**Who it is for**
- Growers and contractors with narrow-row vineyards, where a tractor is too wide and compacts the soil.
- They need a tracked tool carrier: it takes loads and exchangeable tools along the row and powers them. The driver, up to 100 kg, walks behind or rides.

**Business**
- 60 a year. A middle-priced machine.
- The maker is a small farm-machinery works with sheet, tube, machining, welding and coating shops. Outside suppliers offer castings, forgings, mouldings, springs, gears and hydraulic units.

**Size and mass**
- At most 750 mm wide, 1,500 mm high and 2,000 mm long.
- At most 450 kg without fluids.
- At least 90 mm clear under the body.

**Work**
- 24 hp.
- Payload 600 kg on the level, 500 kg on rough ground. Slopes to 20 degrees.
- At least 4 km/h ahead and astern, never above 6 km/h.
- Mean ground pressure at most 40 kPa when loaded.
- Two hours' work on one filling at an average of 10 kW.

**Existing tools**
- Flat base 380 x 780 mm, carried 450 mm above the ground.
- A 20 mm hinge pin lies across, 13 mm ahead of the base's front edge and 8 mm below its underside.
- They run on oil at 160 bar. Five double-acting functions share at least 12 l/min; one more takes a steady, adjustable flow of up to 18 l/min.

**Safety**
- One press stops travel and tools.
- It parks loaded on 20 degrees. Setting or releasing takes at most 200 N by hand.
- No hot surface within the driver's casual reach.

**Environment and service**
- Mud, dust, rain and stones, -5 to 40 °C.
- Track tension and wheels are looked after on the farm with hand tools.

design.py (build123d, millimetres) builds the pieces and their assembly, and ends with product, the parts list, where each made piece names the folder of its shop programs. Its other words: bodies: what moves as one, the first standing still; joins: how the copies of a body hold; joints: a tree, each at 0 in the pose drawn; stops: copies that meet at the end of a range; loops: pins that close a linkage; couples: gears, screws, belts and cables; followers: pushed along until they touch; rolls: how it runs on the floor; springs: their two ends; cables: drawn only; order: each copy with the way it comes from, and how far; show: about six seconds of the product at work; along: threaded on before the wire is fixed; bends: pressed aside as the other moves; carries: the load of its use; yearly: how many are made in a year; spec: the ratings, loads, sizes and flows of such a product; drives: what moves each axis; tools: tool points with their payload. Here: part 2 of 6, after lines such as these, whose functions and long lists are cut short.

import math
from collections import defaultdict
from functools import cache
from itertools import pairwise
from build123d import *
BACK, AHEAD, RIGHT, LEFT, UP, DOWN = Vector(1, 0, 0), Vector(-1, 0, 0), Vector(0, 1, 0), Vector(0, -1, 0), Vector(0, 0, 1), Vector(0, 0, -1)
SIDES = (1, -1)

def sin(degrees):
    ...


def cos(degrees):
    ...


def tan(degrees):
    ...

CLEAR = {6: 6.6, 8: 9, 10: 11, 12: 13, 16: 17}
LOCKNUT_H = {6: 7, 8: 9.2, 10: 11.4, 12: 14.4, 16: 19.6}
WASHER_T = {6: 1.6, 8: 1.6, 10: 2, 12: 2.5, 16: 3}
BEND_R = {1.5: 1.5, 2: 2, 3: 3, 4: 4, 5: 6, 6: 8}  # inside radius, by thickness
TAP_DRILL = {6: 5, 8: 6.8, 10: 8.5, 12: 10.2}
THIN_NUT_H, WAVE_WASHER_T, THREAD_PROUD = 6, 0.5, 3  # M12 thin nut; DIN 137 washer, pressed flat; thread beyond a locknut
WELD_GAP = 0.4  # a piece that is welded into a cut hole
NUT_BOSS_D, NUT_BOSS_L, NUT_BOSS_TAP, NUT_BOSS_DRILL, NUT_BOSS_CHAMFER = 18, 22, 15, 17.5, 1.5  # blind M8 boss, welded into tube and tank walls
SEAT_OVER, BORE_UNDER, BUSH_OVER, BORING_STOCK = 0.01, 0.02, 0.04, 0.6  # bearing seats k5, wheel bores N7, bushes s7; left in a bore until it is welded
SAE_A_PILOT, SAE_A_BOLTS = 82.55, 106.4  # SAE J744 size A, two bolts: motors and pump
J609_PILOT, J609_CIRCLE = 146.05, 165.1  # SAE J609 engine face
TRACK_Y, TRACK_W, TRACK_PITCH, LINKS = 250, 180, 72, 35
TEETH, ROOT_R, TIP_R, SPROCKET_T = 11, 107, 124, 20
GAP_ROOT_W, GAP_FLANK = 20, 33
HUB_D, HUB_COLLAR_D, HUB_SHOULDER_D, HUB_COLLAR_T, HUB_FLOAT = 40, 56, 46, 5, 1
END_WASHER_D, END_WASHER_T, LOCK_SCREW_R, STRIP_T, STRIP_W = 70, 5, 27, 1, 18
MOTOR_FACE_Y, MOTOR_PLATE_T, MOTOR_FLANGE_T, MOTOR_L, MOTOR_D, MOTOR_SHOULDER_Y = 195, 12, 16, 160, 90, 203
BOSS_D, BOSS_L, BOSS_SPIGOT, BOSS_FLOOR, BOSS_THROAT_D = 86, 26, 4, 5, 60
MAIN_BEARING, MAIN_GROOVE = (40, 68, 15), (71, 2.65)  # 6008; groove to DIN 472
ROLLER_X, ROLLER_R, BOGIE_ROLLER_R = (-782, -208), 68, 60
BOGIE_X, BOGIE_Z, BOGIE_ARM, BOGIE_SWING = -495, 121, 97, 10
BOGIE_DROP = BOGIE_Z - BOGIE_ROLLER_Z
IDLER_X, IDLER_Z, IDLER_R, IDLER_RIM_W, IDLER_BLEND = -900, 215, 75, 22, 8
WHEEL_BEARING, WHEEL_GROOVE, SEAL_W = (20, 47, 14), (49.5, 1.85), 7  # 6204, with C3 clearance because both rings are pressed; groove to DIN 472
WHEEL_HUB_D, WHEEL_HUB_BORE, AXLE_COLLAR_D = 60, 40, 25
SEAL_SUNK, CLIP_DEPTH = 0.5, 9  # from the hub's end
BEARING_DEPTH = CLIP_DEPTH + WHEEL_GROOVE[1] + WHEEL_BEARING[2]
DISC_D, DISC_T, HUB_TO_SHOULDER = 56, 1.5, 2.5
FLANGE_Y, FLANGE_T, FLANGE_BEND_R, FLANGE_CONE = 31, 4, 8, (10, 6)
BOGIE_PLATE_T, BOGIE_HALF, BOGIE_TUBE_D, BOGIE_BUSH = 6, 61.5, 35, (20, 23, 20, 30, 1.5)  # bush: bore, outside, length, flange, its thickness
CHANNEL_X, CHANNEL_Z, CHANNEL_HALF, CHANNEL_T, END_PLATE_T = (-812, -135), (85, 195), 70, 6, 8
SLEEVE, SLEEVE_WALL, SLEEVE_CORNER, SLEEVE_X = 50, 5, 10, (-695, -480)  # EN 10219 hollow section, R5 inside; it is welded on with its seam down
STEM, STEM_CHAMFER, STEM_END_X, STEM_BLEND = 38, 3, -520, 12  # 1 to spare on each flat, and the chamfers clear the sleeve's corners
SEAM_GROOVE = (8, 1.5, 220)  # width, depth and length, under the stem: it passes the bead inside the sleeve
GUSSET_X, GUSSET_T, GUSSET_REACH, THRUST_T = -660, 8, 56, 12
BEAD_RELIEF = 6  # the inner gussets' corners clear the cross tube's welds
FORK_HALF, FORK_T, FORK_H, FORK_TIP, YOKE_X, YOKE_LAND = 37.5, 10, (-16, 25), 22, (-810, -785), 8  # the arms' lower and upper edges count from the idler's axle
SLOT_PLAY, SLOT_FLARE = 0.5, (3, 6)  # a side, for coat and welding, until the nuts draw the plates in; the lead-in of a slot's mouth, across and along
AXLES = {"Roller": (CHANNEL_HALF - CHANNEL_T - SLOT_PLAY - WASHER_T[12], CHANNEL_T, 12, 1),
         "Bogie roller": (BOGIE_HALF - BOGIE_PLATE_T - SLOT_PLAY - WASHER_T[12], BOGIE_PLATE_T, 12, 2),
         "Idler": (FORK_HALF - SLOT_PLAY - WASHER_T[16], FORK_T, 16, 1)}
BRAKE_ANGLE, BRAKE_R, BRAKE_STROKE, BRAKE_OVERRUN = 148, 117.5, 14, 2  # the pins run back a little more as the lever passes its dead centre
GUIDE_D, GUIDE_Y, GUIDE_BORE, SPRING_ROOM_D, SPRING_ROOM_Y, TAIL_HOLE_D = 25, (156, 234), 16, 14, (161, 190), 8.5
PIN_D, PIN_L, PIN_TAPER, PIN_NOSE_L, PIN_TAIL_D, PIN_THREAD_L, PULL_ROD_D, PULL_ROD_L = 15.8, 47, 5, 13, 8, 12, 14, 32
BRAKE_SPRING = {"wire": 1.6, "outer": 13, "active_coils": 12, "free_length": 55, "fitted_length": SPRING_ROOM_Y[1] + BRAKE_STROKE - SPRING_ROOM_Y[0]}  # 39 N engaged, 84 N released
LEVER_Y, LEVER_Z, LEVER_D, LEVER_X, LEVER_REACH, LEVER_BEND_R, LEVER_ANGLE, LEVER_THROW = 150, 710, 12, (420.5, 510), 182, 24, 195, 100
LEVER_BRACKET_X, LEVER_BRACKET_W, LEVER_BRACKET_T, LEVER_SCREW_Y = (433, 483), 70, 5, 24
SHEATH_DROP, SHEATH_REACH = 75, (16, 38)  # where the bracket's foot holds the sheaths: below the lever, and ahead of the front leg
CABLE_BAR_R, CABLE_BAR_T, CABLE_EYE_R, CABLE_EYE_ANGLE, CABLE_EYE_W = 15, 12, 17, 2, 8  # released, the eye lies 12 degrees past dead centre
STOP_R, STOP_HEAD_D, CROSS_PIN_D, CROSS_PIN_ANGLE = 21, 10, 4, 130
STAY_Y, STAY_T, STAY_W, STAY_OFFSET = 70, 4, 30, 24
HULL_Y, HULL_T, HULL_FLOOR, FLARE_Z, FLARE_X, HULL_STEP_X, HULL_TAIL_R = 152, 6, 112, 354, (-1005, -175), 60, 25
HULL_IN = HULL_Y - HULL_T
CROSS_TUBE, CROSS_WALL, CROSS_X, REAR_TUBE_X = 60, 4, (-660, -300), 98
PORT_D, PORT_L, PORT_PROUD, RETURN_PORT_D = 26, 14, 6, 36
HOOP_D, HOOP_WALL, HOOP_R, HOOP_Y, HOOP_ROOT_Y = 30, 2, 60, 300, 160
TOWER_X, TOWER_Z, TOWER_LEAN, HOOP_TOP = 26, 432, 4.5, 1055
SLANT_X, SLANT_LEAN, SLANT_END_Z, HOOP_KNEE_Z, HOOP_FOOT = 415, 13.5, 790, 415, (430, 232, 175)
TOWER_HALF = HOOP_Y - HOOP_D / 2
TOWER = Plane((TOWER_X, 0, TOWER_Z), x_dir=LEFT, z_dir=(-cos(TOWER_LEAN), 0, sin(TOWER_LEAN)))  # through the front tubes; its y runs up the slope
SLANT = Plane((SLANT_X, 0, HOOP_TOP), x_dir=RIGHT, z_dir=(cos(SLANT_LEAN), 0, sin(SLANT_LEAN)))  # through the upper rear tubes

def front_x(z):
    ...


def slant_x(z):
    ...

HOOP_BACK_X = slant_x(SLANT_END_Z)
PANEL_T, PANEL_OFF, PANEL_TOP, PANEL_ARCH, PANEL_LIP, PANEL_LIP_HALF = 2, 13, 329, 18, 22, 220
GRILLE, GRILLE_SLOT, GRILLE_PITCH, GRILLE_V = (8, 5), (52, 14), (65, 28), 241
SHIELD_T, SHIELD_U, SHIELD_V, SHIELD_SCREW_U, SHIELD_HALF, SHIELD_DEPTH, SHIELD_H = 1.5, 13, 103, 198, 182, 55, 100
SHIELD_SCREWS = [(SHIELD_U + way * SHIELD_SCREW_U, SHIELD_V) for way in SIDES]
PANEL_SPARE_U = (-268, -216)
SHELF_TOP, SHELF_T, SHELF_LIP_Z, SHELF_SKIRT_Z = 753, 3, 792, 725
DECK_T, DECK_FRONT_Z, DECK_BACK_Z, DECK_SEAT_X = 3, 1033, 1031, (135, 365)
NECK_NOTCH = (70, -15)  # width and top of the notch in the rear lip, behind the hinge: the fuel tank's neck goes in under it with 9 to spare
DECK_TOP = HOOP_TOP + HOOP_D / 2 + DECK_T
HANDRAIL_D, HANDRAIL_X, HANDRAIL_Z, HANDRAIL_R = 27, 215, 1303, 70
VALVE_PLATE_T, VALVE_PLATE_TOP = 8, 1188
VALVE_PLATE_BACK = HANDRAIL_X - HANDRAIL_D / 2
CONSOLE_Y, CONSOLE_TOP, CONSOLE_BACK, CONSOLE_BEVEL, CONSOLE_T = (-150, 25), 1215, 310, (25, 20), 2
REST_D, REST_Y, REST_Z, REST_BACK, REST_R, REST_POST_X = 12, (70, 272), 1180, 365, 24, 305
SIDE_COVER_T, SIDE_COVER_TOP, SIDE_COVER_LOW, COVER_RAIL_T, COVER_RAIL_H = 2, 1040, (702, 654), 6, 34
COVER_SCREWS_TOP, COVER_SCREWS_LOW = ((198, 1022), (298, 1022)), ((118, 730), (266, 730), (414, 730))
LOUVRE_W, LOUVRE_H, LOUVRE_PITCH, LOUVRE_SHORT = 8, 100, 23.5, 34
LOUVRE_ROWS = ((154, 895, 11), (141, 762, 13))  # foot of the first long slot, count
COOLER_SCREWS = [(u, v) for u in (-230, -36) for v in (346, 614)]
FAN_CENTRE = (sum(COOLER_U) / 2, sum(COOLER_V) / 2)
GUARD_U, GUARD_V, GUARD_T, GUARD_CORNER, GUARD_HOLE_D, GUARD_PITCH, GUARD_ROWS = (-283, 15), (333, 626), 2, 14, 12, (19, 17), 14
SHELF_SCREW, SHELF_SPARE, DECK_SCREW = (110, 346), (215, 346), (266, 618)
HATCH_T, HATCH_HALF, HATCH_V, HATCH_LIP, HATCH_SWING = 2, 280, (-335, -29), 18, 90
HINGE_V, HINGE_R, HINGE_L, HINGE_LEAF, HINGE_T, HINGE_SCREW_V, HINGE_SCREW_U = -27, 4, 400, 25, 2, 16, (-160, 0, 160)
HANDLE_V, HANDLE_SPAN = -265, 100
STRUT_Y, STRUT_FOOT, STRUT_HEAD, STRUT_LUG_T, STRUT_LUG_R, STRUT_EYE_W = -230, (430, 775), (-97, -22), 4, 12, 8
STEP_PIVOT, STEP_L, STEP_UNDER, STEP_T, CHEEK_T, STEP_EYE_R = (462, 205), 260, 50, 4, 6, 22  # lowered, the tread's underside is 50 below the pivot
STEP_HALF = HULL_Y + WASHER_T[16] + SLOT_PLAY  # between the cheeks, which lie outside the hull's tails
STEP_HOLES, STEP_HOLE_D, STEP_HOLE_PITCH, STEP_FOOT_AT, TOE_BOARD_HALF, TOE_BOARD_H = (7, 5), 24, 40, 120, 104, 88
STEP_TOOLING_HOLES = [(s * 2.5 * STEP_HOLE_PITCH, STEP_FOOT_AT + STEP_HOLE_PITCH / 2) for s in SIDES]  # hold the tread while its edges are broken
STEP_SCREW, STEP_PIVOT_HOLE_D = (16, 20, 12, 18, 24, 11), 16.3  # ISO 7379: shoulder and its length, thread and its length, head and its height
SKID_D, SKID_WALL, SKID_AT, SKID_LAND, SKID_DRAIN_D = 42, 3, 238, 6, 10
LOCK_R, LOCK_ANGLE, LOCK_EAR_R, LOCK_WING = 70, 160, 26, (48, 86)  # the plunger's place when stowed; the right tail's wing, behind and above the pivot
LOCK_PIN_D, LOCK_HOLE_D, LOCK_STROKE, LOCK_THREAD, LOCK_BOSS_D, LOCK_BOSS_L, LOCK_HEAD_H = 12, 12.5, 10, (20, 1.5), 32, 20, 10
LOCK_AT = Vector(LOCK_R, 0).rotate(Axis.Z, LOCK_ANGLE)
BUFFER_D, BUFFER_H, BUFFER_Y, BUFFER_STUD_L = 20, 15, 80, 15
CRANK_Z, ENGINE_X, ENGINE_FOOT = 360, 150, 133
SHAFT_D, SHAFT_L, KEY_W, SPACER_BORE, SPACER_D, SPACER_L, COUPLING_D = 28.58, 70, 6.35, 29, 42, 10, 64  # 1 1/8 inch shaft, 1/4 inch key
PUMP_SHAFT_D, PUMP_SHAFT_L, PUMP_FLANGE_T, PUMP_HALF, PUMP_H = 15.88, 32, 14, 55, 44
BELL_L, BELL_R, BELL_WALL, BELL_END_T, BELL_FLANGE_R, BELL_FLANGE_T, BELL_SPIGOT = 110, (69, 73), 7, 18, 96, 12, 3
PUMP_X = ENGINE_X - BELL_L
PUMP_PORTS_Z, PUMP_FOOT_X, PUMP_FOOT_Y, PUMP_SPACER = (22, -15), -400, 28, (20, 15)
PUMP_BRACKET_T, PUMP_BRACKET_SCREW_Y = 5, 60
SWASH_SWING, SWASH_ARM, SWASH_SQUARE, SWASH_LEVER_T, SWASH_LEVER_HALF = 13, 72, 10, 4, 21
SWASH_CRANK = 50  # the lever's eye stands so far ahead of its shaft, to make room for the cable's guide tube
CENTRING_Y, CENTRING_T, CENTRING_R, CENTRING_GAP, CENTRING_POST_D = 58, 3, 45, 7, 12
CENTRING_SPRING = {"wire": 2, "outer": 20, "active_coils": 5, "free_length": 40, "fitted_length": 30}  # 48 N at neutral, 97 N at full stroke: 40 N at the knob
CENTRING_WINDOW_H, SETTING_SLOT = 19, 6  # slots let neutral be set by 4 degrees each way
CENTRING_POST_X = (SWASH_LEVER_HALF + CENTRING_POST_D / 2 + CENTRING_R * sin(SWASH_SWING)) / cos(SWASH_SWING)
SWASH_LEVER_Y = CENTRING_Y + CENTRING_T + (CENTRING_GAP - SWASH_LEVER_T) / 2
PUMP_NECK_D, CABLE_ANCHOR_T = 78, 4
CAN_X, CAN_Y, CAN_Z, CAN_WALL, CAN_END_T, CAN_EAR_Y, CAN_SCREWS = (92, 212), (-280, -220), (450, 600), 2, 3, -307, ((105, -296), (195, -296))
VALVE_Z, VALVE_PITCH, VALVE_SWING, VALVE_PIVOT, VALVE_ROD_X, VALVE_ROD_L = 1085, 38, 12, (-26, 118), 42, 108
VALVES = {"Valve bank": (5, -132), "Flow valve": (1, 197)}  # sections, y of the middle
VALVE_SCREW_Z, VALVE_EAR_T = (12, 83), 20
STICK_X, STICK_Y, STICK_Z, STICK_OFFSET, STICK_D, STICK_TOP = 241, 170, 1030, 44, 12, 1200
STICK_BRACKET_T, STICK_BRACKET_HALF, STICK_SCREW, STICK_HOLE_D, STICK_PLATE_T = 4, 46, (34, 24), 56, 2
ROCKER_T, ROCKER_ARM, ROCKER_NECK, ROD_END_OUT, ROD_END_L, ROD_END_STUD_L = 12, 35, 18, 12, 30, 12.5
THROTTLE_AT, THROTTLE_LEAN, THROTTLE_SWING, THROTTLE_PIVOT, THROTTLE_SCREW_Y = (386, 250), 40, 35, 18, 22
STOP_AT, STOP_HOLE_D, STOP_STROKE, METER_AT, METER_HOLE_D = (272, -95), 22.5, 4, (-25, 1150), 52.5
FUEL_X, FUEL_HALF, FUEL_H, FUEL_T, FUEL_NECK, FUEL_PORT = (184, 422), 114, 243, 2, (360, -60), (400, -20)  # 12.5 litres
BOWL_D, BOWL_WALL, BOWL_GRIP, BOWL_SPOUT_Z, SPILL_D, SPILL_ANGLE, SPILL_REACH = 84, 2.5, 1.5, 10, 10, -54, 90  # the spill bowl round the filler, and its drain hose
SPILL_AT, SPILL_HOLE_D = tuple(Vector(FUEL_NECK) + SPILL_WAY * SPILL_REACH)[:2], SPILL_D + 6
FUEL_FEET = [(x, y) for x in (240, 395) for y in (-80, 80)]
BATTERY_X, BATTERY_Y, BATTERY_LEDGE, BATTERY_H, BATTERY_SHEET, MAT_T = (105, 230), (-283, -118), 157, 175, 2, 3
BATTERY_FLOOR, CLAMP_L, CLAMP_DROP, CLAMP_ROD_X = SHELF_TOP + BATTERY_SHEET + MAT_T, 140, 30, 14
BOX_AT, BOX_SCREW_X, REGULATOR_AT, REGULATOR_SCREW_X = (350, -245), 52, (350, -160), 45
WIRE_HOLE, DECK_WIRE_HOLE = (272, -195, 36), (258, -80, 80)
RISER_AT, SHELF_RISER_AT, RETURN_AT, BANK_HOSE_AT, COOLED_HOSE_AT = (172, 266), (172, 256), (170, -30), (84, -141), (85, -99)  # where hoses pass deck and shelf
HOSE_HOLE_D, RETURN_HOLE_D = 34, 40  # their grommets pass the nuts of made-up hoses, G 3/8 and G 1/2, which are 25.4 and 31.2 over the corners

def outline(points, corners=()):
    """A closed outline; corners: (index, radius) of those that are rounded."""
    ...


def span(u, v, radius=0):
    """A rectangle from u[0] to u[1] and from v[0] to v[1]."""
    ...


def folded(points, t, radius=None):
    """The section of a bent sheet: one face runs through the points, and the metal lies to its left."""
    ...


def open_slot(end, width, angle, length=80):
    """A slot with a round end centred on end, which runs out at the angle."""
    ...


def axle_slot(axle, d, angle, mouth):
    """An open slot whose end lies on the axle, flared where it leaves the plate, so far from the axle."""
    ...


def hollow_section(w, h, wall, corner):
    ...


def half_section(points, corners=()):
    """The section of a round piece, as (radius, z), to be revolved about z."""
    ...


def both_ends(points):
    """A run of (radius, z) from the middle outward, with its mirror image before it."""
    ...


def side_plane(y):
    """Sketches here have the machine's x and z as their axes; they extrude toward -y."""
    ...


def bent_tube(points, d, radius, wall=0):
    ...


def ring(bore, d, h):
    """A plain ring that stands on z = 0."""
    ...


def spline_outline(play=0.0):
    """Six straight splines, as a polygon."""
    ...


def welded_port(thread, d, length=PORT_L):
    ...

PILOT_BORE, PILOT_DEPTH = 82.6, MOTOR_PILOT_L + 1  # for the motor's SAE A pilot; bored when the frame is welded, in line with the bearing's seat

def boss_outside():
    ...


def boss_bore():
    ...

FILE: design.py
def make_bearing_boss():
    """Its weld stops short of the threads for the motor's two screws. Its throat lets the press's anvil reach the bearing's inner ring."""
    with BuildPart() as boss:
        revolve(half_section(boss_outside() + boss_bore()[::-1]), Axis.Z)
        with Locations((0, 0, BOSS_FLOOR + MAIN_BEARING[2] + MAIN_GROOVE[1] / 2)):
            Cylinder(MAIN_GROOVE[0] / 2, MAIN_GROOVE[1], mode=Mode.SUBTRACT)
    return boss.part


def make_fork_sleeve():
    with BuildPart() as tube:
        extrude(hollow_section(SLEEVE, SLEEVE, SLEEVE_WALL, SLEEVE_CORNER), SLEEVE_X[1] - SLEEVE_X[0])
    return tube.part


def make_sleeve_gusset():
    with BuildPart() as plate:
        extrude(outline([(SLEEVE / 2, 0), (GUSSET_REACH, 0), (GUSSET_REACH, 5), (SLEEVE / 2 + 5, SLEEVE - 4), (SLEEVE / 2, SLEEVE - 4)]), GUSSET_T / 2, both=True)
    return plate.part


def make_frame_gusset():
    """The sleeve's inner gusset runs on over the track frame's bend to the front cross tube and the hull's side; x is the distance from the machine's middle."""
    tube, frame, sleeve = HULL_FLOOR + CROSS_TUBE, TRACK_Y - CHANNEL_HALF, TRACK_Y - SLEEVE / 2
    seat, top = CHANNEL_Z[1], CHANNEL_Z[1] + SLEEVE - SLEEVE_WALL
    with BuildPart() as plate:
        extrude(outline([(HULL_Y, tube + BEAD_RELIEF), (HULL_Y + BEAD_RELIEF, tube), (frame - BEAD_RELIEF, tube), (frame, tube + BEAD_RELIEF), (frame, seat), (sleeve, seat), (sleeve, top), (HULL_Y, top)],
                        [(4, BEND_R[CHANNEL_T] + CHANNEL_T)]), GUSSET_T / 2, both=True)
    return plate.part


def make_thrust_plate():
    with BuildPart() as plate:
        with BuildSketch():
            add(outline([(-GUSSET_REACH, 0), (GUSSET_REACH, 0), (GUSSET_REACH, 5), (SLEEVE / 2 + 3, SLEEVE), (-SLEEVE / 2 - 3, SLEEVE), (-GUSSET_REACH, 5)]))
            with Locations((0, SLEEVE / 2)):
                Circle(12 / 2, mode=Mode.SUBTRACT)
        extrude(amount=THRUST_T)
    return plate.part


def stem_outline():
    """The yoke, its haunches at 45 degrees, and the stem with its lead-in."""
    r, flank = STEM / 2, YOKE_X[1] + YOKE_LAND
    half = [(YOKE_X[0], FORK_HALF), (flank, FORK_HALF), (flank + FORK_HALF - r, r), (STEM_END_X - STEM_CHAMFER, r), (STEM_END_X, r - STEM_CHAMFER)]
    return outline([(x, -y) for x, y in half] + half[::-1], [(2, STEM_BLEND), (7, STEM_BLEND)])


def make_fork_stem():
    """One piece with its yoke, so that no weld lies across it. On the yoke's flanks the chamfers are the bevels for the arms' welds."""
    # 1,000 kg climbing on one idler: 117 MPa at the sleeve's mouth, and 297 at a bump of 2 g with the fork run out, against a yield of 650
    width, depth, length = SEAM_GROOVE
    with BuildPart() as stem:
        extrude(stem_outline(), STEM / 2, both=True)
        chamfer(edges().filter_by(Plane.XY), STEM_CHAMFER)
        extrude(Plane.XY.offset(-STEM / 2) * open_slot((STEM_END_X - length, 0), width, 0, length), depth, dir=UP, mode=Mode.SUBTRACT)
    return stem.part


def make_fork_arm():
    """Welded to the yoke all round: fillets of 6 before and behind, and the bevels above and below."""
    with BuildPart() as plate:
        with BuildSketch():
            add(span((-FORK_TIP, YOKE_X[1] - IDLER_X), FORK_H, 3))
            add(axle_slot((0, 0), 16, 180, FORK_TIP), mode=Mode.SUBTRACT)
        extrude(amount=FORK_T / 2, both=True)
    return plate.part


# ---------------------------------------------------------------- wheels

WHEEL_BORE, AXLE_SEAT_D = WHEEL_BEARING[1] - BORE_UNDER, WHEEL_BEARING[0] + SEAT_OVER


def hub_half(kind):
    return AXLES[kind][0] - HUB_TO_SHOULDER


def hub_bore(kind):
    """From the middle to one end: shoulder, bearing and seal seat, lead-in."""
    end, seat = hub_half(kind), WHEEL_BORE / 2
    return [(WHEEL_HUB_BORE / 2, end - BEARING_DEPTH), (seat, end - BEARING_DEPTH), (seat, end - 0.5), (seat + 0.5, end)]


def hub_outside(kind):
    end, r = hub_half(kind), WHEEL_HUB_D / 2
    nose = [(r, end - 1.5), (r - 1.5, end)]
    return [(IDLER_R, IDLER_RIM_W / 2 - 2), (IDLER_R - 2, IDLER_RIM_W / 2), (r, IDLER_RIM_W / 2), *nose] if kind == "Idler" else nose


def wheel_hub(kind):
    outside = both_ends(hub_outside(kind))
    blends = [(k, IDLER_BLEND) for k, (r, z) in enumerate(outside) if (r, abs(z)) == (WHEEL_HUB_D / 2, IDLER_RIM_W / 2)]
    with BuildPart() as hub:
        revolve(half_section(outside + both_ends(hub_bore(kind))[::-1], blends), Axis.Z)
        with Locations(*[(0, 0, way * (hub_half(kind) - CLIP_DEPTH - WHEEL_GROOVE[1] / 2)) for way in SIDES]):
            Cylinder(WHEEL_GROOVE[0] / 2, WHEEL_GROOVE[1], mode=Mode.SUBTRACT)
    return hub.part


def make_roller_hub():
    return wheel_hub("Roller")


def make_bogie_roller_hub():
    return wheel_hub("Bogie roller")


def make_idler():
    return wheel_hub("Idler")


def flange_face(kind):
    """The outer face of a dished flange, from its hole to its rim."""
    r, (across, along) = ROLLER_R if kind == "Roller" else BOGIE_ROLLER_R, FLANGE_CONE
    return [((WHEEL_HUB_D + WELD_GAP) / 2, 0), (r - across, 0), (r, along), (r, hub_half(kind) - FLANGE_Y)]


def roller_flange(kind):
    with BuildPart() as flange:
        revolve(Plane.XZ * folded(flange_face(kind), FLANGE_T, FLANGE_BEND_R), Axis.Z)
    return flange.part


def make_roller_flange():
    return roller_flange("Roller")


def make_bogie_roller_flange():
    return roller_flange("Bogie roller")


def threaded_end(d, shoulder, length):
    """A shoulder and the thread beyond it, with its chamfer."""
    return [(d / 2, shoulder), (d / 2, shoulder + length - 1.3), (d / 2 - 1.3, shoulder + length)]


def axle_profile(kind):
    """From the middle to one end: collar, bearing and seal seat, thread."""
    shoulder, plate, d, washers = AXLES[kind]
    collar, seat = hub_half(kind) - BEARING_DEPTH, AXLE_SEAT_D / 2
    return [(AXLE_COLLAR_D / 2, collar), (seat, collar), (seat, shoulder - 1), (seat - 0.3, shoulder), *threaded_end(d, shoulder, (1 + washers) * WASHER_T[d] + SLOT_PLAY + plate + LOCKNUT_H[d] + THREAD_PROUD)]


def shaft(profile):
    with BuildPart() as piece:
        revolve(half_section([(0, profile[0][1]), *profile, (0, profile[-1][1])]), Axis.Z)
    return piece.part


def make_roller_axle():
    return shaft(both_ends(axle_profile("Roller")))


def make_bogie_roller_axle():
    return shaft(both_ends(axle_profile("Bogie roller")))


def make_idler_axle():
    return shaft(both_ends(axle_profile("Idler")))


def make_cover_disc():
    return ring(WHEEL_BEARING[0] + 0.3, DISC_D, DISC_T)


def make_bogie_plate():
    end, low = BOGIE_ARM + 22, -BOGIE_DROP - 18
    with BuildPart() as plate:
        with BuildSketch():
            add(outline([(-end, low), (end, low), (end, 4), (0, 34), (-end, 4)], [(0, 12), (1, 12), (2, 20), (3, 40), (4, 20)]))
            Circle((BOGIE_TUBE_D + WELD_GAP) / 2, mode=Mode.SUBTRACT)
            for way in SIDES:
                add(axle_slot((way * BOGIE_ARM, -BOGIE_DROP), 12, -90, -low - BOGIE_DROP), mode=Mode.SUBTRACT)
        extrude(amount=BOGIE_PLATE_T / 2, both=True)
    return plate.part


def make_bogie_tube():
    bore = BOGIE_BUSH[1] / 2
    with BuildPart() as tube:
        revolve(half_section([(BOGIE_TUBE_D / 2, -BOGIE_HALF), (BOGIE_TUBE_D / 2, BOGIE_HALF), *both_ends([(bore, BOGIE_HALF - 0.5), (bore + 0.5, BOGIE_HALF)])[::-1]]), Axis.Z)
    return tube.part


def bogie_pin_profile():
    shoulder, r = CHANNEL_HALF - CHANNEL_T - SLOT_PLAY, BOGIE_BUSH[0] / 2 - 0.03
    return [(r, shoulder - 0.5), (r - 0.5, shoulder), *threaded_end(12, shoulder, SLOT_PLAY + CHANNEL_T + WASHER_T[12] + LOCKNUT_H[12] + THREAD_PROUD)]


def make_bogie_pin():
    return shaft(both_ends(bogie_pin_profile()))


def make_sprocket():
    """A tooth gap lies on +x."""
    flank = GAP_ROOT_W / 2 + (TIP_R + 3 - ROOT_R) * tan(GAP_FLANK)
    with BuildPart() as disc:
        with BuildSketch():
            Circle(TIP_R)
            with PolarLocations(0, TEETH):
                Polygon((ROOT_R, -GAP_ROOT_W / 2), (TIP_R + 3, -flank), (TIP_R + 3, flank), (ROOT_R, GAP_ROOT_W / 2), align=None, mode=Mode.SUBTRACT)
            fillet([v for v in vertices() if math.hypot(v.X, v.Y) < ROOT_R + 2], 8)
            fillet([v for v in vertices() if math.hypot(v.X, v.Y) > TIP_R - 0.1], 4)
            Circle((HUB_D + WELD_GAP) / 2, mode=Mode.SUBTRACT)
            with Locations((LOCK_SCREW_R, 0)):
                Circle(6 / 2, mode=Mode.SUBTRACT)
        extrude(amount=SPROCKET_T / 2, both=True)
    return disc.part


BEARING_Y = MOTOR_FACE_Y + MOTOR_PLATE_T + BOSS_FLOOR
SPLINE_PLAY = 0.05


def sprocket_hub_profile():
    """z = 0 is the middle of the sprocket. The motor's shaft locates the hub, so its shoulder stands clear of the bearing."""
    inner, bearing, face = MOTOR_SHOULDER_Y - TRACK_Y, BEARING_Y + MAIN_BEARING[2] + HUB_FLOAT - TRACK_Y, SPROCKET_T / 2
    seat = (MAIN_BEARING[0] + SEAT_OVER) / 2
    return [(seat - 1, inner), (seat, inner + 1), (seat, bearing), (HUB_SHOULDER_D / 2, bearing), (HUB_SHOULDER_D / 2, -face - HUB_COLLAR_T),
            (HUB_COLLAR_D / 2, -face - HUB_COLLAR_T), (HUB_COLLAR_D / 2, -face), (HUB_D / 2, -face), (HUB_D / 2, face - 1), (HUB_D / 2 - 1, face)]


def make_sprocket_hub():
    profile = sprocket_hub_profile()
    with BuildPart() as hub:
        revolve(half_section([(0, profile[0][1]), *profile, (0, profile[-1][1])]), Axis.Z)
        extrude(outline(spline_outline(SPLINE_PLAY)), TRACK_Y - MOTOR_SHOULDER_Y, both=True, mode=Mode.SUBTRACT)
    return hub.part


def retainer(shape, t):
    with BuildPart() as plate:
        with BuildSketch():
            add(shape)
            Circle(CLEAR[8] / 2, mode=Mode.SUBTRACT)
            with Locations((LOCK_SCREW_R, 0)):
                Circle(CLEAR[6] / 2, mode=Mode.SUBTRACT)
        extrude(amount=t)
    return plate.part


def make_end_washer():
    return retainer(Face(Wire.make_circle(END_WASHER_D / 2)), END_WASHER_T)


def make_locking_strip():
    # once the screws are tight, its corners are bent up against their heads; drawn flat
    return retainer(span((-12, LOCK_SCREW_R + 8), (-STRIP_W / 2, STRIP_W / 2), 2), STRIP_T)


# ---------------------------------------------------------------- parking brake

GUIDE_STEP_Y = SPRING_ROOM_Y[1] - BRAKE_OVERRUN


def make_brake_guide():
    """z is the distance from the machine's middle. Its bore and spring room are packed with waterproof grease."""
    with BuildPart() as guide:
        revolve(half_section([(TAIL_HOLE_D / 2, GUIDE_Y[0]), (GUIDE_D / 2, GUIDE_Y[0]), (GUIDE_D / 2, GUIDE_Y[1] - 1), (GUIDE_D / 2 - 1, GUIDE_Y[1]), (GUIDE_BORE / 2, GUIDE_Y[1]),
                              (GUIDE_BORE / 2, GUIDE_STEP_Y), (SPRING_ROOM_D / 2, GUIDE_STEP_Y), (SPRING_ROOM_D / 2, SPRING_ROOM_Y[0]), (TAIL_HOLE_D / 2, SPRING_ROOM_Y[0])]), Axis.Z)
    return guide.part


PULL_ROD_Y = GUIDE_Y[0] - BRAKE_STROKE


def brake_pin_profile():
    """z = 0 is the shoulder that the spring bears on. The nose's taper eases it out from under a tooth, and is too slight to let the tooth push it out."""
    tail, tip = PULL_ROD_Y - PIN_THREAD_L - SPRING_ROOM_Y[1], PIN_D / 2 - (PIN_NOSE_L - 1) * tan(PIN_TAPER)
    return [(PIN_TAIL_D / 2 - 1, tail), (PIN_TAIL_D / 2, tail + 1), (PIN_TAIL_D / 2, 0), (PIN_D / 2, 0), (PIN_D / 2, PIN_L - PIN_NOSE_L), (tip, PIN_L - 1), (tip - 1, PIN_L)]


def make_brake_pin():
    return shaft(brake_pin_profile())


PULL_ROD_TAP, PULL_ROD_DRILL, WIRE_HOLE_D = 16, 27, 3


def make_brake_pull_rod():
    """Its floor holds the wire's nipple. The wire's other end is bare: it is threaded through this floor and the sheath, and clamped in the cable eye.
    It is set on the pin's tail in medium threadlocker, since no shoulder draws it tight."""
    wire, core = WIRE_HOLE_D / 2, TAP_DRILL[PIN_TAIL_D] / 2
    with BuildPart() as sleeve:
        revolve(half_section([(wire, -PULL_ROD_L), (PULL_ROD_D / 2, -PULL_ROD_L), (PULL_ROD_D / 2, -0.5), (PULL_ROD_D / 2 - 0.5, 0), (PIN_TAIL_D / 2, 0),
                              (PIN_TAIL_D / 2, -PULL_ROD_TAP), (core, -PULL_ROD_TAP), (core, -PULL_ROD_DRILL), (wire, -PULL_ROD_DRILL - (core - wire) * tan(20))]), Axis.Z)
    return sleeve.part


def coil(spring):
    return ring(spring["outer"] - 2 * spring["wire"], spring["outer"], spring["fitted_length"])


def make_brake_spring():
    return coil(BRAKE_SPRING)


def make_brake_bracket():
    """About the lever's axis. It hangs under the shelf, and its front leg runs on down to a foot for the sheaths."""
    top, (x0, x1), t = SHELF_TOP - SHELF_T - LEVER_Z, LEVER_BRACKET_X, LEVER_BRACKET_T
    with BuildPart() as bracket:
        extrude(Plane.XZ * folded([(x1, -14), (x1, top), (x0, top), (x0, -SHEATH_DROP), (x0 - SHEATH_REACH[1] - 14, -SHEATH_DROP)], t), LEVER_BRACKET_W / 2, both=True)
        with Locations(Plane.YZ.offset((x0 + x1) / 2)):
            Hole((LEVER_D + 0.3) / 2, x1 - x0)
        with Locations(Plane((x0, 0, -STOP_R), z_dir=AHEAD)):
            Hole(CLEAR[6] / 2, 2 * t)
        with Locations(*[((x0 + x1) / 2, s * LEVER_SCREW_Y, top) for s in SIDES]):
            Hole(CLEAR[8] / 2, 2 * t)
        with Locations(*[(x0 - reach, 0, -SHEATH_DROP) for reach in SHEATH_REACH]):
            Hole(CLEAR[12] / 2, 2 * t)
    return bracket.part


def make_brake_cable_stay():
    """x = 0 is the brake pin's axis, and y the distance from the machine's middle."""
    with BuildPart() as stay:
        extrude(folded([(-STAY_OFFSET, HULL_IN), (-STAY_OFFSET, STAY_Y), (14, STAY_Y)], STAY_T), STAY_W / 2, both=True)
        with Locations(side_plane(STAY_Y)):
            Hole(CLEAR[12] / 2, 2 * STAY_T)
    return stay.part


LEVER_WAY = Vector(0, cos(LEVER_ANGLE), sin(LEVER_ANGLE))
LEVER_PATH = [BACK * LEVER_X[0], BACK * LEVER_X[1], BACK * LEVER_X[1] + LEVER_WAY * LEVER_REACH]


CABLE_BAR_X = LEVER_X[0] + CABLE_BAR_T / 2
CROSS_PIN_WAY = Vector(0, cos(CROSS_PIN_ANGLE), sin(CROSS_PIN_ANGLE))


def make_brake_lever():
    with BuildPart() as lever:
        add(bent_tube(LEVER_PATH, LEVER_D, LEVER_BEND_R))
        with Locations(Plane((CABLE_BAR_X, 0, 0), z_dir=CROSS_PIN_WAY)):
            Hole(CROSS_PIN_D / 2, LEVER_D)
    return lever.part


def make_cable_bar():
    """Its arc slot runs on the stop screw's head, and ends the lever's throw both ways."""
    slot = Edge.make_circle(STOP_R, start_angle=270 - LEVER_THROW + 0.7, end_angle=270 - 0.7)
    with BuildPart() as plate:
        with BuildSketch():
            Circle(CABLE_BAR_R)
            add(open_slot((0, 0), 18, CABLE_EYE_ANGLE, CABLE_EYE_R))
            SlotArc(slot, STOP_HEAD_D + 12)
            Circle(LEVER_D / 2 + 0.05, mode=Mode.SUBTRACT)
            SlotArc(slot, STOP_HEAD_D + 0.5, mode=Mode.SUBTRACT)
            with PolarLocations(CABLE_EYE_R, 1, CABLE_EYE_ANGLE):
                Circle(8 / 2, mode=Mode.SUBTRACT)
        extrude(amount=CABLE_BAR_T / 2, both=True)
        with Locations(Plane((0, 0, 0), z_dir=(cos(CROSS_PIN_ANGLE), sin(CROSS_PIN_ANGLE), 0))):
            Hole(CROSS_PIN_D / 2, CABLE_BAR_R + 1)
    return plate.part


# ---------------------------------------------------------------- tower

def hoop_path(side):
    x, y, z = HOOP_FOOT
    path = [(TOWER_X, HOOP_ROOT_Y, TOWER_Z), (TOWER_X, HOOP_Y, TOWER_Z), (front_x(HOOP_TOP), HOOP_Y, HOOP_TOP), (SLANT_X, HOOP_Y, HOOP_TOP),
            (HOOP_BACK_X, HOOP_Y, SLANT_END_Z), (HOOP_BACK_X, HOOP_Y, HOOP_KNEE_Z), (x, y, z), (x, 0, z)]
    return [(x, side * y, z) for x, y, z in path]


def make_right_hoop():
    return bent_tube(hoop_path(1), HOOP_D, HOOP_R, HOOP_WALL)


def make_left_hoop():
    return bent_tube(hoop_path(-1), HOOP_D, HOOP_R, HOOP_WALL)


HANDRAIL_PATH = [(0, HOOP_Y, 0), (0, HOOP_Y, HANDRAIL_Z - DECK_TOP), (0, -HOOP_Y, HANDRAIL_Z - DECK_TOP), (0, -HOOP_Y, 0)]
REST_PATH = [(VALVE_PLATE_BACK, REST_Y[0], 0), (REST_BACK, REST_Y[0], 0), (REST_BACK, REST_Y[1], 0), (VALVE_PLATE_BACK, REST_Y[1], 0)]
REST_POST_L = REST_Z - REST_D / 2 - DECK_TOP


def make_handrail():
    return bent_tube(HANDRAIL_PATH, HANDRAIL_D, HANDRAIL_R, HOOP_WALL)


def make_hand_rest():
    return bent_tube(REST_PATH, REST_D, REST_R)


def make_rest_post():
    with BuildPart() as post:
        Cylinder(REST_D / 2, REST_POST_L, align=(Align.CENTER, Align.CENTER, Align.MIN))
    return post.part


def beside_hoop(off):
    """How far from a hoop's centre line a plate ends that lies off its middle and touches it."""
    return math.sqrt((HOOP_D / 2) ** 2 - off ** 2)


def make_front_panel():
    edge = beside_hoop(PANEL_OFF)
    half, root = HOOP_Y - edge, PANEL_ARCH + 3 * PANEL_T
    with BuildPart() as panel:
        with BuildSketch():
            add(outline([(-half, edge), (half, edge), (half, PANEL_TOP), (-half, PANEL_TOP)], [(0, HOOP_R - edge), (1, HOOP_R - edge)]))
            add(span((-PANEL_LIP_HALF - 3, PANEL_LIP_HALF + 3), (0, root)), mode=Mode.SUBTRACT)
            with Locations((0, GRILLE_V)), GridLocations(*GRILLE_PITCH, *GRILLE):
                RectangleRounded(*GRILLE_SLOT, 2, mode=Mode.SUBTRACT)
            with Locations(*SHIELD_SCREWS, *[(u, SHIELD_V) for u in PANEL_SPARE_U]):
                Circle(CLEAR[6] / 2, mode=Mode.SUBTRACT)
        extrude(amount=PANEL_T)
        extrude(Plane.YZ * folded([(PANEL_ARCH, PANEL_LIP), (PANEL_ARCH, 0), (root, 0)], PANEL_T), PANEL_LIP_HALF, both=True)  # the lip over the rails
    return panel.part


def make_manifold_guard():
    """Keeps the exhaust's heat off the hoses that climb behind the front panel."""
    foot = SHIELD_SCREW_U + 12
    with BuildPart() as guard:
        extrude(Plane.XZ * folded([(foot, 0), (SHIELD_HALF, 0), (SHIELD_HALF, SHIELD_T - SHIELD_DEPTH), (-SHIELD_HALF, SHIELD_T - SHIELD_DEPTH), (-SHIELD_HALF, 0), (-foot, 0)], SHIELD_T), SHIELD_H / 2, both=True)
        with GridLocations(2 * SHIELD_SCREW_U, 0, 2, 1):
            Hole(CLEAR[6] / 2, 2 * SHIELD_T)
    return guard.part


STICK_CENTRE = STICK_X + STICK_OFFSET
ROD_END_X = STICK_CENTRE + ROCKER_T / 2 + ROD_END_OUT
STICK_CABLES = [(ROD_END_X, STICK_Y + s * ROCKER_ARM) for s in SIDES]

STICK_SCREWS = [(STICK_CENTRE + a * STICK_SCREW[0], STICK_Y + b * STICK_SCREW[1]) for a in SIDES for b in SIDES]
BRAKE_SHEATHS = [Vector(LEVER_BRACKET_X[0] - reach, LEVER_Y, LEVER_Z - SHEATH_DROP - LEVER_BRACKET_T) for reach in SHEATH_REACH]
CABLE_EYE = Vector(LEVER_X[0] - WASHER_T[8], LEVER_Y + CABLE_EYE_R * cos(CABLE_EYE_ANGLE), LEVER_Z + CABLE_EYE_R * sin(CABLE_EYE_ANGLE))
LEVER_SCREWS = [(sum(LEVER_BRACKET_X) / 2, LEVER_Y + s * LEVER_SCREW_Y) for s in SIDES]
CLAMP_RODS = [(BATTERY_X[0] - CLAMP_ROD_X, sum(BATTERY_Y) / 2), (BATTERY_X[1] + CLAMP_ROD_X, sum(BATTERY_Y) / 2)]
BOX_SCREWS = [(BOX_AT[0] + way * BOX_SCREW_X, BOX_AT[1]) for way in SIDES]
REGULATOR_SCREWS = [(REGULATOR_AT[0] + way * REGULATOR_SCREW_X, REGULATOR_AT[1]) for way in SIDES]
THROTTLE_SCREWS = [(THROTTLE_AT[0], THROTTLE_AT[1] + s * THROTTLE_SCREW_Y) for s in SIDES]


def make_shelf():
    under, inset = SHELF_TOP - SHELF_T, HATCH_T / cos(SLANT_LEAN)
    with BuildPart() as shelf:
        extrude(Plane.XZ * folded([(front_x(SHELF_LIP_Z), SHELF_LIP_Z), (front_x(under), under), (slant_x(under) - inset - SHELF_T / cos(SLANT_LEAN), under),
                                   (slant_x(SHELF_SKIRT_Z) - inset - SHELF_T / cos(SLANT_LEAN), SHELF_SKIRT_Z)], SHELF_T), TOWER_HALF, both=True)
        with BuildSketch(Plane.XY.offset(under)):
            for d, places in ((CLEAR[6], BOX_SCREWS + REGULATOR_SCREWS + CLAMP_RODS), (CLEAR[8], FUEL_FEET + LEVER_SCREWS), (CLEAR[12], [*STICK_CABLES, THROTTLE_AT]),
                              (HOSE_HOLE_D, [SHELF_RISER_AT, BANK_HOSE_AT]), (RETURN_HOLE_D, [COOLED_HOSE_AT]), (PORT_D + 8, [FUEL_PORT]), (SPILL_HOLE_D, [SPILL_AT]), (WIRE_HOLE[2], [WIRE_HOLE[:2]])):
                with Locations(*places):
                    Circle(d / 2)
        extrude(amount=SHELF_T, mode=Mode.SUBTRACT)
        with Locations(TOWER), Locations(*COOLER_SCREWS[::2], SHELF_SCREW, SHELF_SPARE):
            Hole(CLEAR[8] / 2, 2 * SHELF_T)
    return shelf.part


def make_deck():
    with BuildPart() as deck:
        extrude(Plane.XZ * folded([(slant_x(DECK_BACK_Z), DECK_BACK_Z), (slant_x(DECK_TOP), DECK_TOP), (front_x(DECK_TOP), DECK_TOP), (front_x(DECK_FRONT_Z), DECK_FRONT_Z)], DECK_T), TOWER_HALF, both=True)
        with BuildSketch(Plane.XY.offset(DECK_TOP - DECK_T)):  # the edges that lie on the hoops, and the handrail's feet
            add(span(DECK_SEAT_X, (-HOOP_Y, HOOP_Y), 8))
            with Locations((HANDRAIL_X, 0)):
                SlotCenterToCenter(2 * HOOP_Y, HANDRAIL_D + 8, rotation=90)
        extrude(amount=DECK_T)
        with BuildSketch(Plane.XY.offset(DECK_TOP - DECK_T)):
            for d, places in ((CLEAR[6], THROTTLE_SCREWS + STICK_SCREWS), (CLEAR[12], [THROTTLE_AT]), (HOSE_HOLE_D, [RISER_AT, RETURN_AT]), (STICK_HOLE_D, [(STICK_CENTRE, STICK_Y)]),
                              (BOWL_D, [FUEL_NECK]), (DECK_WIRE_HOLE[2], [DECK_WIRE_HOLE[:2]])):
                with Locations(*places):
                    Circle(d / 2)
        extrude(amount=DECK_T, mode=Mode.SUBTRACT)
        with Locations(TOWER), Locations(*COOLER_SCREWS[1::2], DECK_SCREW):
            Hole(CLEAR[8] / 2, 2 * DECK_T)
        with Locations(SLANT), Locations(*[(u, HINGE_V + HINGE_SCREW_V) for u in HINGE_SCREW_U]):
            Hole(CLEAR[6] / 2, 2 * DECK_T)
        width, top = NECK_NOTCH
        extrude(SLANT * span((FUEL_NECK[1] - width / 2, FUEL_NECK[1] + width / 2), (top - 30, top), 5), DECK_T, dir=-SLANT.z_dir, mode=Mode.SUBTRACT)
    return deck.part


def console_section(inset=0):
    (left, right), (across, down) = CONSOLE_Y, CONSOLE_BEVEL
    return [(right - inset, DECK_TOP), (right - inset, CONSOLE_TOP - down - inset / 2), (right - across - inset / 3, CONSOLE_TOP - inset), (left + inset, CONSOLE_TOP - inset), (left + inset, DECK_TOP)]


def valve_half(sections):
    return sections * VALVE_PITCH / 2 + 20


def valve_screws(sections):
    return [(s * (valve_half(sections) + 9), z) for s in SIDES for z in VALVE_SCREW_Z]


def make_valve_plate():
    with BuildPart() as plate:
        with BuildSketch():
            add(span((-HOOP_Y, HOOP_Y), (DECK_TOP, VALVE_PLATE_TOP)))
            add(outline(console_section(), [(2, 4), (3, 4)]))
            with Locations(*[(middle + y, VALVE_Z + z) for sections, middle in VALVES.values() for y, z in valve_screws(sections)]):
                Circle(8 / 2, mode=Mode.SUBTRACT)
        extrude(amount=-VALVE_PLATE_T)
    return plate.part


def make_console():
    with BuildPart() as hood:
        extrude(Plane.YZ.offset(VALVE_PLATE_BACK) * folded(console_section(), CONSOLE_T), CONSOLE_BACK - VALVE_PLATE_BACK, dir=BACK)
        with Locations((*STOP_AT, CONSOLE_TOP)):
            Hole(STOP_HOLE_D / 2, 2 * CONSOLE_T)
    return hood.part


BOSS_INSET = CONSOLE_T + NUT_BOSS_D / 2
CONSOLE_SCREWS = [(CONSOLE_Y[0] + BOSS_INSET, DECK_TOP + NUT_BOSS_D / 2), (CONSOLE_Y[1] - BOSS_INSET, DECK_TOP + NUT_BOSS_D / 2),
                  (CONSOLE_Y[0] + BOSS_INSET, CONSOLE_TOP - BOSS_INSET), (CONSOLE_Y[1] - BOSS_INSET, CONSOLE_TOP - CONSOLE_BEVEL[1] - BOSS_INSET)]


def make_console_face():
    """It comes off with the hour meter, and lays the stop switch open."""
    with BuildPart() as plate:
        with BuildSketch():
            add(outline(console_section(), [(1, 4), (2, 4), (3, 4)]))
            with Locations(METER_AT):
                Circle(METER_HOLE_D / 2, mode=Mode.SUBTRACT)
            with Locations(*CONSOLE_SCREWS):
                Circle(CLEAR[8] / 2, mode=Mode.SUBTRACT)
        extrude(amount=CONSOLE_T)
    return plate.part


SIDE_COVER_Y = HOOP_Y + HOOP_D / 2
COVER_RAIL_EDGE = beside_hoop(HOOP_D / 2 - COVER_RAIL_T)


def cover_rail(points, screws):
    with BuildPart() as strip:
        with BuildSketch():
            add(outline(points))
            with Locations(*screws):
                Circle(6 / 2, mode=Mode.SUBTRACT)
        extrude(amount=COVER_RAIL_T / 2, both=True)
    return strip.part


def make_upper_cover_rail():
    x0, x1, top = COVER_SCREWS_TOP[0][0] - 25, COVER_SCREWS_TOP[1][0] + 25, HOOP_TOP - COVER_RAIL_EDGE
    return cover_rail([(x0, top - COVER_RAIL_H), (x1, top - COVER_RAIL_H), (x1, top), (x0, top)], COVER_SCREWS_TOP)


def make_lower_cover_rail():
    low, top = (COVER_SCREWS_LOW[0][1] + way * COVER_RAIL_H / 2 for way in (-1, 1))
    back, off = HOOP_BACK_X - COVER_RAIL_EDGE, COVER_RAIL_EDGE / cos(TOWER_LEAN)
    return cover_rail([(front_x(low) + off, low), (back, low), (back, top), (front_x(top) + off, top)], COVER_SCREWS_LOW)


def make_side_cover():
    (front_low, back_low), gap, lap = SIDE_COVER_LOW, 17, 6
    with BuildPart() as cover:
        with BuildSketch():
            add(outline([(front_x(front_low) + gap, front_low), (HOOP_BACK_X + lap, back_low), (HOOP_BACK_X + lap, SLANT_END_Z), (slant_x(SIDE_COVER_TOP) + lap, SIDE_COVER_TOP),
                         (front_x(SIDE_COVER_TOP) + gap, SIDE_COVER_TOP)], [(0, 3), (1, 3), (2, HOOP_R), (3, 45), (4, 45)]))
            for x, z, count in LOUVRE_ROWS:
                for k in range(-1, count):
                    high = LOUVRE_SHORT if k < 0 else LOUVRE_H
                    with Locations((x + k * LOUVRE_PITCH - high / 2 * tan(SLANT_LEAN), z + high / 2)):
                        SlotOverall(high / cos(SLANT_LEAN), LOUVRE_W, rotation=90 + SLANT_LEAN, mode=Mode.SUBTRACT)
            with Locations(*COVER_SCREWS_TOP, *COVER_SCREWS_LOW):
                Circle(CLEAR[6] / 2, mode=Mode.SUBTRACT)
        extrude(amount=SIDE_COVER_T / 2, both=True)
    return cover.part


def make_cooler_guard():
    across, up = GUARD_PITCH
    with BuildPart() as guard:
        with BuildSketch():
            add(span(GUARD_U, GUARD_V))
            chamfer(vertices(), GUARD_CORNER)
            for stagger in (0, 1):
                with Locations((sum(GUARD_U) / 2, FAN_CENTRE[1] + (stagger - 0.5) * up)), GridLocations(across, 2 * up, GUARD_ROWS - stagger, GUARD_ROWS // 2):
                    Circle(GUARD_HOLE_D / 2, mode=Mode.SUBTRACT)
            with Locations(*COOLER_SCREWS):
                Circle(CLEAR[8] / 2, mode=Mode.SUBTRACT)
        extrude(amount=GUARD_T)
    return guard.part


def make_hatch():
    lips = (HATCH_V[0] + 35, HATCH_V[1] - 10)
    with BuildPart() as door:
        extrude(side_plane(lips[1]) * folded([(HATCH_HALF, -HATCH_LIP), (HATCH_HALF, 0), (-HATCH_HALF, 0), (-HATCH_HALF, -HATCH_LIP)], HATCH_T), lips[1] - lips[0], dir=LEFT)
        extrude(span((8 - HATCH_HALF, HATCH_HALF - 8), HATCH_V, 4), HATCH_T, dir=DOWN)
        with Locations(*[(u, HINGE_V - HINGE_SCREW_V) for u in HINGE_SCREW_U], *[(way * HANDLE_SPAN / 2, HANDLE_V) for way in SIDES]):
            Hole(CLEAR[6] / 2, 2 * HATCH_T)
    return door.part


def strut_lug(height):
    with BuildPart() as lug:
        with BuildSketch():
            Circle(STRUT_LUG_R)
            add(span((-STRUT_LUG_R, STRUT_LUG_R), (-height, 0)))
            Circle(CLEAR[6] / 2, mode=Mode.SUBTRACT)
        extrude(amount=STRUT_LUG_T / 2, both=True)
    return lug.part


def make_shelf_lug():
    return strut_lug(STRUT_FOOT[1] - SHELF_TOP)


def make_hatch_lug():
    return strut_lug(-STRUT_HEAD[1] - HATCH_T)


def make_battery_tray():
    halves = [(b - a) / 2 + BATTERY_SHEET + 0.3 for a, b in (BATTERY_X, BATTERY_Y)]
    with BuildPart() as tray:
        for plane, half, across in zip((Plane.XZ, Plane.YZ), halves, halves[::-1]):
            extrude(plane * folded([(-half, 20), (-half, 0), (half, 0), (half, 20)], BATTERY_SHEET), across - 12, both=True)
    return tray.part


def make_battery_mat():
    with BuildPart() as mat:
        with BuildSketch():
            RectangleRounded(BATTERY_X[1] - BATTERY_X[0] - 4, CLAMP_L, 5)
        extrude(amount=MAT_T)
    return mat.part


CLAMP_SLEEVE = (10, 1.5, BATTERY_FLOOR + BATTERY_LEDGE - CLAMP_DROP - SHELF_TOP)  # diameter, wall, length


def make_clamp_sleeve():
    d, wall, length = CLAMP_SLEEVE
    return ring(d - 2 * wall, d, length)


def make_battery_clamp():
    """About the battery's upper edge; the battery lies on +x."""
    with BuildPart() as clamp:
        extrude(Plane.XZ * folded([(-CLAMP_ROD_X - 9, -CLAMP_DROP), (-0.3, -CLAMP_DROP), (-0.3, 0), (12, 0)], BATTERY_SHEET), CLAMP_L / 2, both=True)
        with Locations((-CLAMP_ROD_X, 0, -CLAMP_DROP)):
            Hole(CLEAR[6] / 2, 2 * BATTERY_SHEET)
    return clamp.part


# ---------------------------------------------------------------- step

STEP_TUBE = (HOOP_FOOT[0] - STEP_PIVOT[0], HOOP_FOOT[2] - STEP_PIVOT[1])  # the hoops' cross tube, from the pivot
STEP_SOLE = STEP_TUBE[0] + HOOP_D / 2 + BUFFER_H  # lowered, the buffers on the toe board touch that tube
BUFFERS = [Vector(-STEP_TUBE[1], s * BUFFER_Y, STEP_SOLE) for s in SIDES]
SKID_AXIS = (STEP_UNDER + SKID_D / 2, SKID_AT)


def make_step():
    """The tread and its toe board, about the pivot, stowed. Its holes shed mud, and let the engine's air through."""
    relief = STEP_SOLE + 3 * STEP_T
    with BuildPart() as step:
        extrude(Plane.XZ * folded([(STEP_UNDER - TOE_BOARD_H, STEP_SOLE), (STEP_UNDER, STEP_SOLE), (STEP_UNDER, relief)], STEP_T), TOE_BOARD_HALF, both=True)
        with BuildSketch(Plane.YZ.offset(STEP_UNDER)):
            add(span((-STEP_HALF, STEP_HALF), (relief, STEP_L)))
            with Locations((0, STEP_FOOT_AT)), GridLocations(STEP_HOLE_PITCH, STEP_HOLE_PITCH, *STEP_HOLES):
                Circle(STEP_HOLE_D / 2, mode=Mode.SUBTRACT)
            with Locations(*STEP_TOOLING_HOLES):
                Circle(CLEAR[6] / 2, mode=Mode.SUBTRACT)
        extrude(amount=-STEP_T)
        with Locations(*BUFFERS):
            Hole(CLEAR[6] / 2, 2 * STEP_T)
    return step.part


def make_step_cheek():
    """About the pivot, stowed, when its nose lies on the hoops' cross tube. Lowered, its long edge is a runner that leads down to the skid."""
    nose, rest, end = LOCK_AT.X - LOCK_EAR_R, STEP_TUBE[1] + HOOP_D / 2, SKID_AT + SKID_D / 2 + SKID_LAND
    with BuildPart() as cheek:
        with BuildSketch():
            add(outline([(nose, rest), (0, rest), (STEP_UNDER + SKID_LAND, 0), (STEP_UNDER + SKID_D + 2 * SKID_LAND, end), (STEP_UNDER - 2 * SKID_LAND, end), (8, 75), (nose, LOCK_AT.Y + 18)],
                        [(0, LOCK_EAR_R), (2, 15), (3, SKID_D / 2 + SKID_LAND), (4, 10), (5, 60), (6, LOCK_EAR_R)]))
            Circle(STEP_EYE_R)
            Circle(STEP_PIVOT_HOLE_D / 2, mode=Mode.SUBTRACT)
            with Locations(LOCK_AT):
                Circle((LOCK_BOSS_D + WELD_GAP) / 2, mode=Mode.SUBTRACT)
            with Locations(SKID_AXIS):
                Circle(SKID_DRAIN_D / 2, mode=Mode.SUBTRACT)
        extrude(amount=CHEEK_T / 2, both=True)
    return cheek.part


def make_step_skid():
    """The machine's tail support. It also ties the free cheek to the locked one, and is the grip by which the step is folded."""
    return ring(SKID_D - 2 * SKID_WALL, SKID_D, 2 * STEP_HALF)


def make_lock_boss():
    return welded_port(LOCK_THREAD, LOCK_BOSS_D, LOCK_BOSS_L)


# ---------------------------------------------------------------- power unit

BELL_MOUTH_R, BELL_HOLE_D = BELL_R[1] - BELL_WALL, 10.5


def make_bell_housing():
    """z = 0 is the engine's face, and the pump's face is at the top."""
    spigot, bore = J609_PILOT / 2 - 0.03, PILOT_BORE / 2
    with BuildPart() as bell:
        revolve(half_section([(BELL_MOUTH_R, -BELL_SPIGOT), (spigot - 0.5, -BELL_SPIGOT), (spigot, 0.5 - BELL_SPIGOT), (spigot, 0), (BELL_FLANGE_R, 0), (BELL_FLANGE_R, BELL_FLANGE_T),
                              (BELL_R[1], BELL_FLANGE_T), (BELL_R[0], BELL_L), (bore + 0.5, BELL_L), (bore, BELL_L - 0.5), (bore, BELL_L - BELL_END_T),
                              (BELL_R[0] - BELL_WALL, BELL_L - BELL_END_T)], [(6, 2), (11, 3)]), Axis.Z)
        with PolarLocations(J609_CIRCLE / 2, 4, 45):
            Hole(BELL_HOLE_D / 2, 2 * BELL_FLANGE_T)
        with Locations((0, 0, BELL_L)), GridLocations(SAE_A_BOLTS, 0, 2, 1):
            Hole(10 / 2, BELL_END_T + 2)
    return bell.part


def make_shaft_spacer():
    return ring(SPACER_BORE, SPACER_D, SPACER_L)


def make_pump_spacer():
    return ring(CLEAR[10], *PUMP_SPACER)


PUMP_SEAT_Z = CRANK_Z - PUMP_H - PUMP_SPACER[1]


PUMP_BRACKET_AT = Vector(CROSS_X[1] - CROSS_TUBE / 2, 0, HULL_FLOOR + CROSS_TUBE / 2)


def make_pump_bracket():
    """About the middle of the cross tube's front face. It is bolted to the pump first and to the tube last; its slots take up 3 each way, in height and in length, so that it leaves the pump unstrained."""
    head, top, t = PUMP_X + PUMP_FOOT_X - PUMP_BRACKET_AT.X, PUMP_SEAT_Z - PUMP_BRACKET_AT.Z, PUMP_BRACKET_T
    half, narrow, low = PUMP_BRACKET_SCREW_Y + 16, PUMP_FOOT_Y + 17, -18
    with BuildPart() as bracket:
        extrude(Plane.XZ * folded([(0, low), (0, top), (head - 20, top)], t), half, both=True)
        extrude(Plane.YZ * outline([(-half, low), (half, low), (half, 25), (narrow, top - 25), (narrow, top), (-narrow, top), (-narrow, top - 25), (-half, 25)], [(0, 8), (1, 8)]), 100, both=True, mode=Mode.INTERSECT)
        with BuildSketch(Plane.YZ):
            with GridLocations(2 * PUMP_BRACKET_SCREW_Y, 0, 2, 1):
                SlotCenterToCenter(SETTING_SLOT, CLEAR[8], rotation=90)
        extrude(amount=-t, mode=Mode.SUBTRACT)
        with BuildSketch(Plane.XY.offset(top)):
            with Locations(*[(head, s * PUMP_FOOT_Y) for s in SIDES]):
                SlotCenterToCenter(SETTING_SLOT, CLEAR[10])
        extrude(amount=-t, mode=Mode.SUBTRACT)
    return bracket.part


def make_pump_lever():
    """Hangs from its square; the centring spring lies in its window."""
    half, r, tip = SWASH_LEVER_HALF, CENTRING_R, -SWASH_CRANK - 9
    with BuildPart() as lever:
        with BuildSketch():
            add(outline([(-13, 13), (-half, 18 - r), (-half, 9 - SWASH_ARM), (tip, 9 - SWASH_ARM), (tip, -SWASH_ARM - 9), (0, -SWASH_ARM - 9), (half, -r - 18), (half, 18 - r), (13, 13)],
                        [(0, 8), (2, 4), (3, 8), (4, 8), (5, 12), (8, 8)]))
            Rectangle(SWASH_SQUARE + 0.2, SWASH_SQUARE + 0.2, mode=Mode.SUBTRACT)
            with Locations((0, -r)):
                Rectangle(CENTRING_SPRING["fitted_length"], CENTRING_SPRING["outer"] + 6, mode=Mode.SUBTRACT)
            with Locations((-SWASH_CRANK, -SWASH_ARM)):
                Circle(6.2 / 2, mode=Mode.SUBTRACT)
        extrude(amount=SWASH_LEVER_T / 2, both=True)
    return lever.part


PUMP_CABLE_Y = SWASH_LEVER_Y + SWASH_LEVER_T + ROD_END_OUT


def make_cable_anchor():
    """About the pump's axis. It straddles the pump's neck and holds the ends of the two push-pull cables in open slots."""
    end, low = PUMP_CABLE_Y + 18, -SWASH_ARM - 14
    with BuildPart() as plate:
        with BuildSketch():
            add(outline([(-end, low), (end, low), (end, 12 - SWASH_ARM), (34, -28), (-34, -28), (-end, 12 - SWASH_ARM)], [(k, 6) for k in (0, 1, 2, 5)]))
            Circle(PUMP_NECK_D / 2 + 0.3, mode=Mode.SUBTRACT)
            with Locations((0, -SAE_A_BOLTS / 2)):
                Circle(CLEAR[10] / 2, mode=Mode.SUBTRACT)
            for s in SIDES:
                add(open_slot((s * PUMP_CABLE_Y, -SWASH_ARM), CLEAR[12], -90), mode=Mode.SUBTRACT)
        extrude(amount=CABLE_ANCHOR_T)
    return plate.part


def make_centring_plate():
    """One lies on each side of the lever; their windows are too narrow to let the spring out."""
    with BuildPart() as plate:
        with BuildSketch():
            RectangleRounded(2 * CENTRING_POST_X + SETTING_SLOT + 18, 30, 8)
            Rectangle(CENTRING_SPRING["fitted_length"], CENTRING_WINDOW_H, mode=Mode.SUBTRACT)
            with GridLocations(2 * CENTRING_POST_X, 0, 2, 1):
                SlotCenterToCenter(SETTING_SLOT, CLEAR[6], mode=Mode.SUBTRACT)
        extrude(amount=CENTRING_T)
    return plate.part


def make_centring_post():
    return ring(CLEAR[6], CENTRING_POST_D, CENTRING_GAP)


def make_centring_spring():
    return coil(CENTRING_SPRING)


# ---------------------------------------------------------------- exhaust and engine guards

CAN_CORNER, CAN_MIDDLE = 4, (sum(CAN_X) / 2, sum(CAN_Y) / 2)
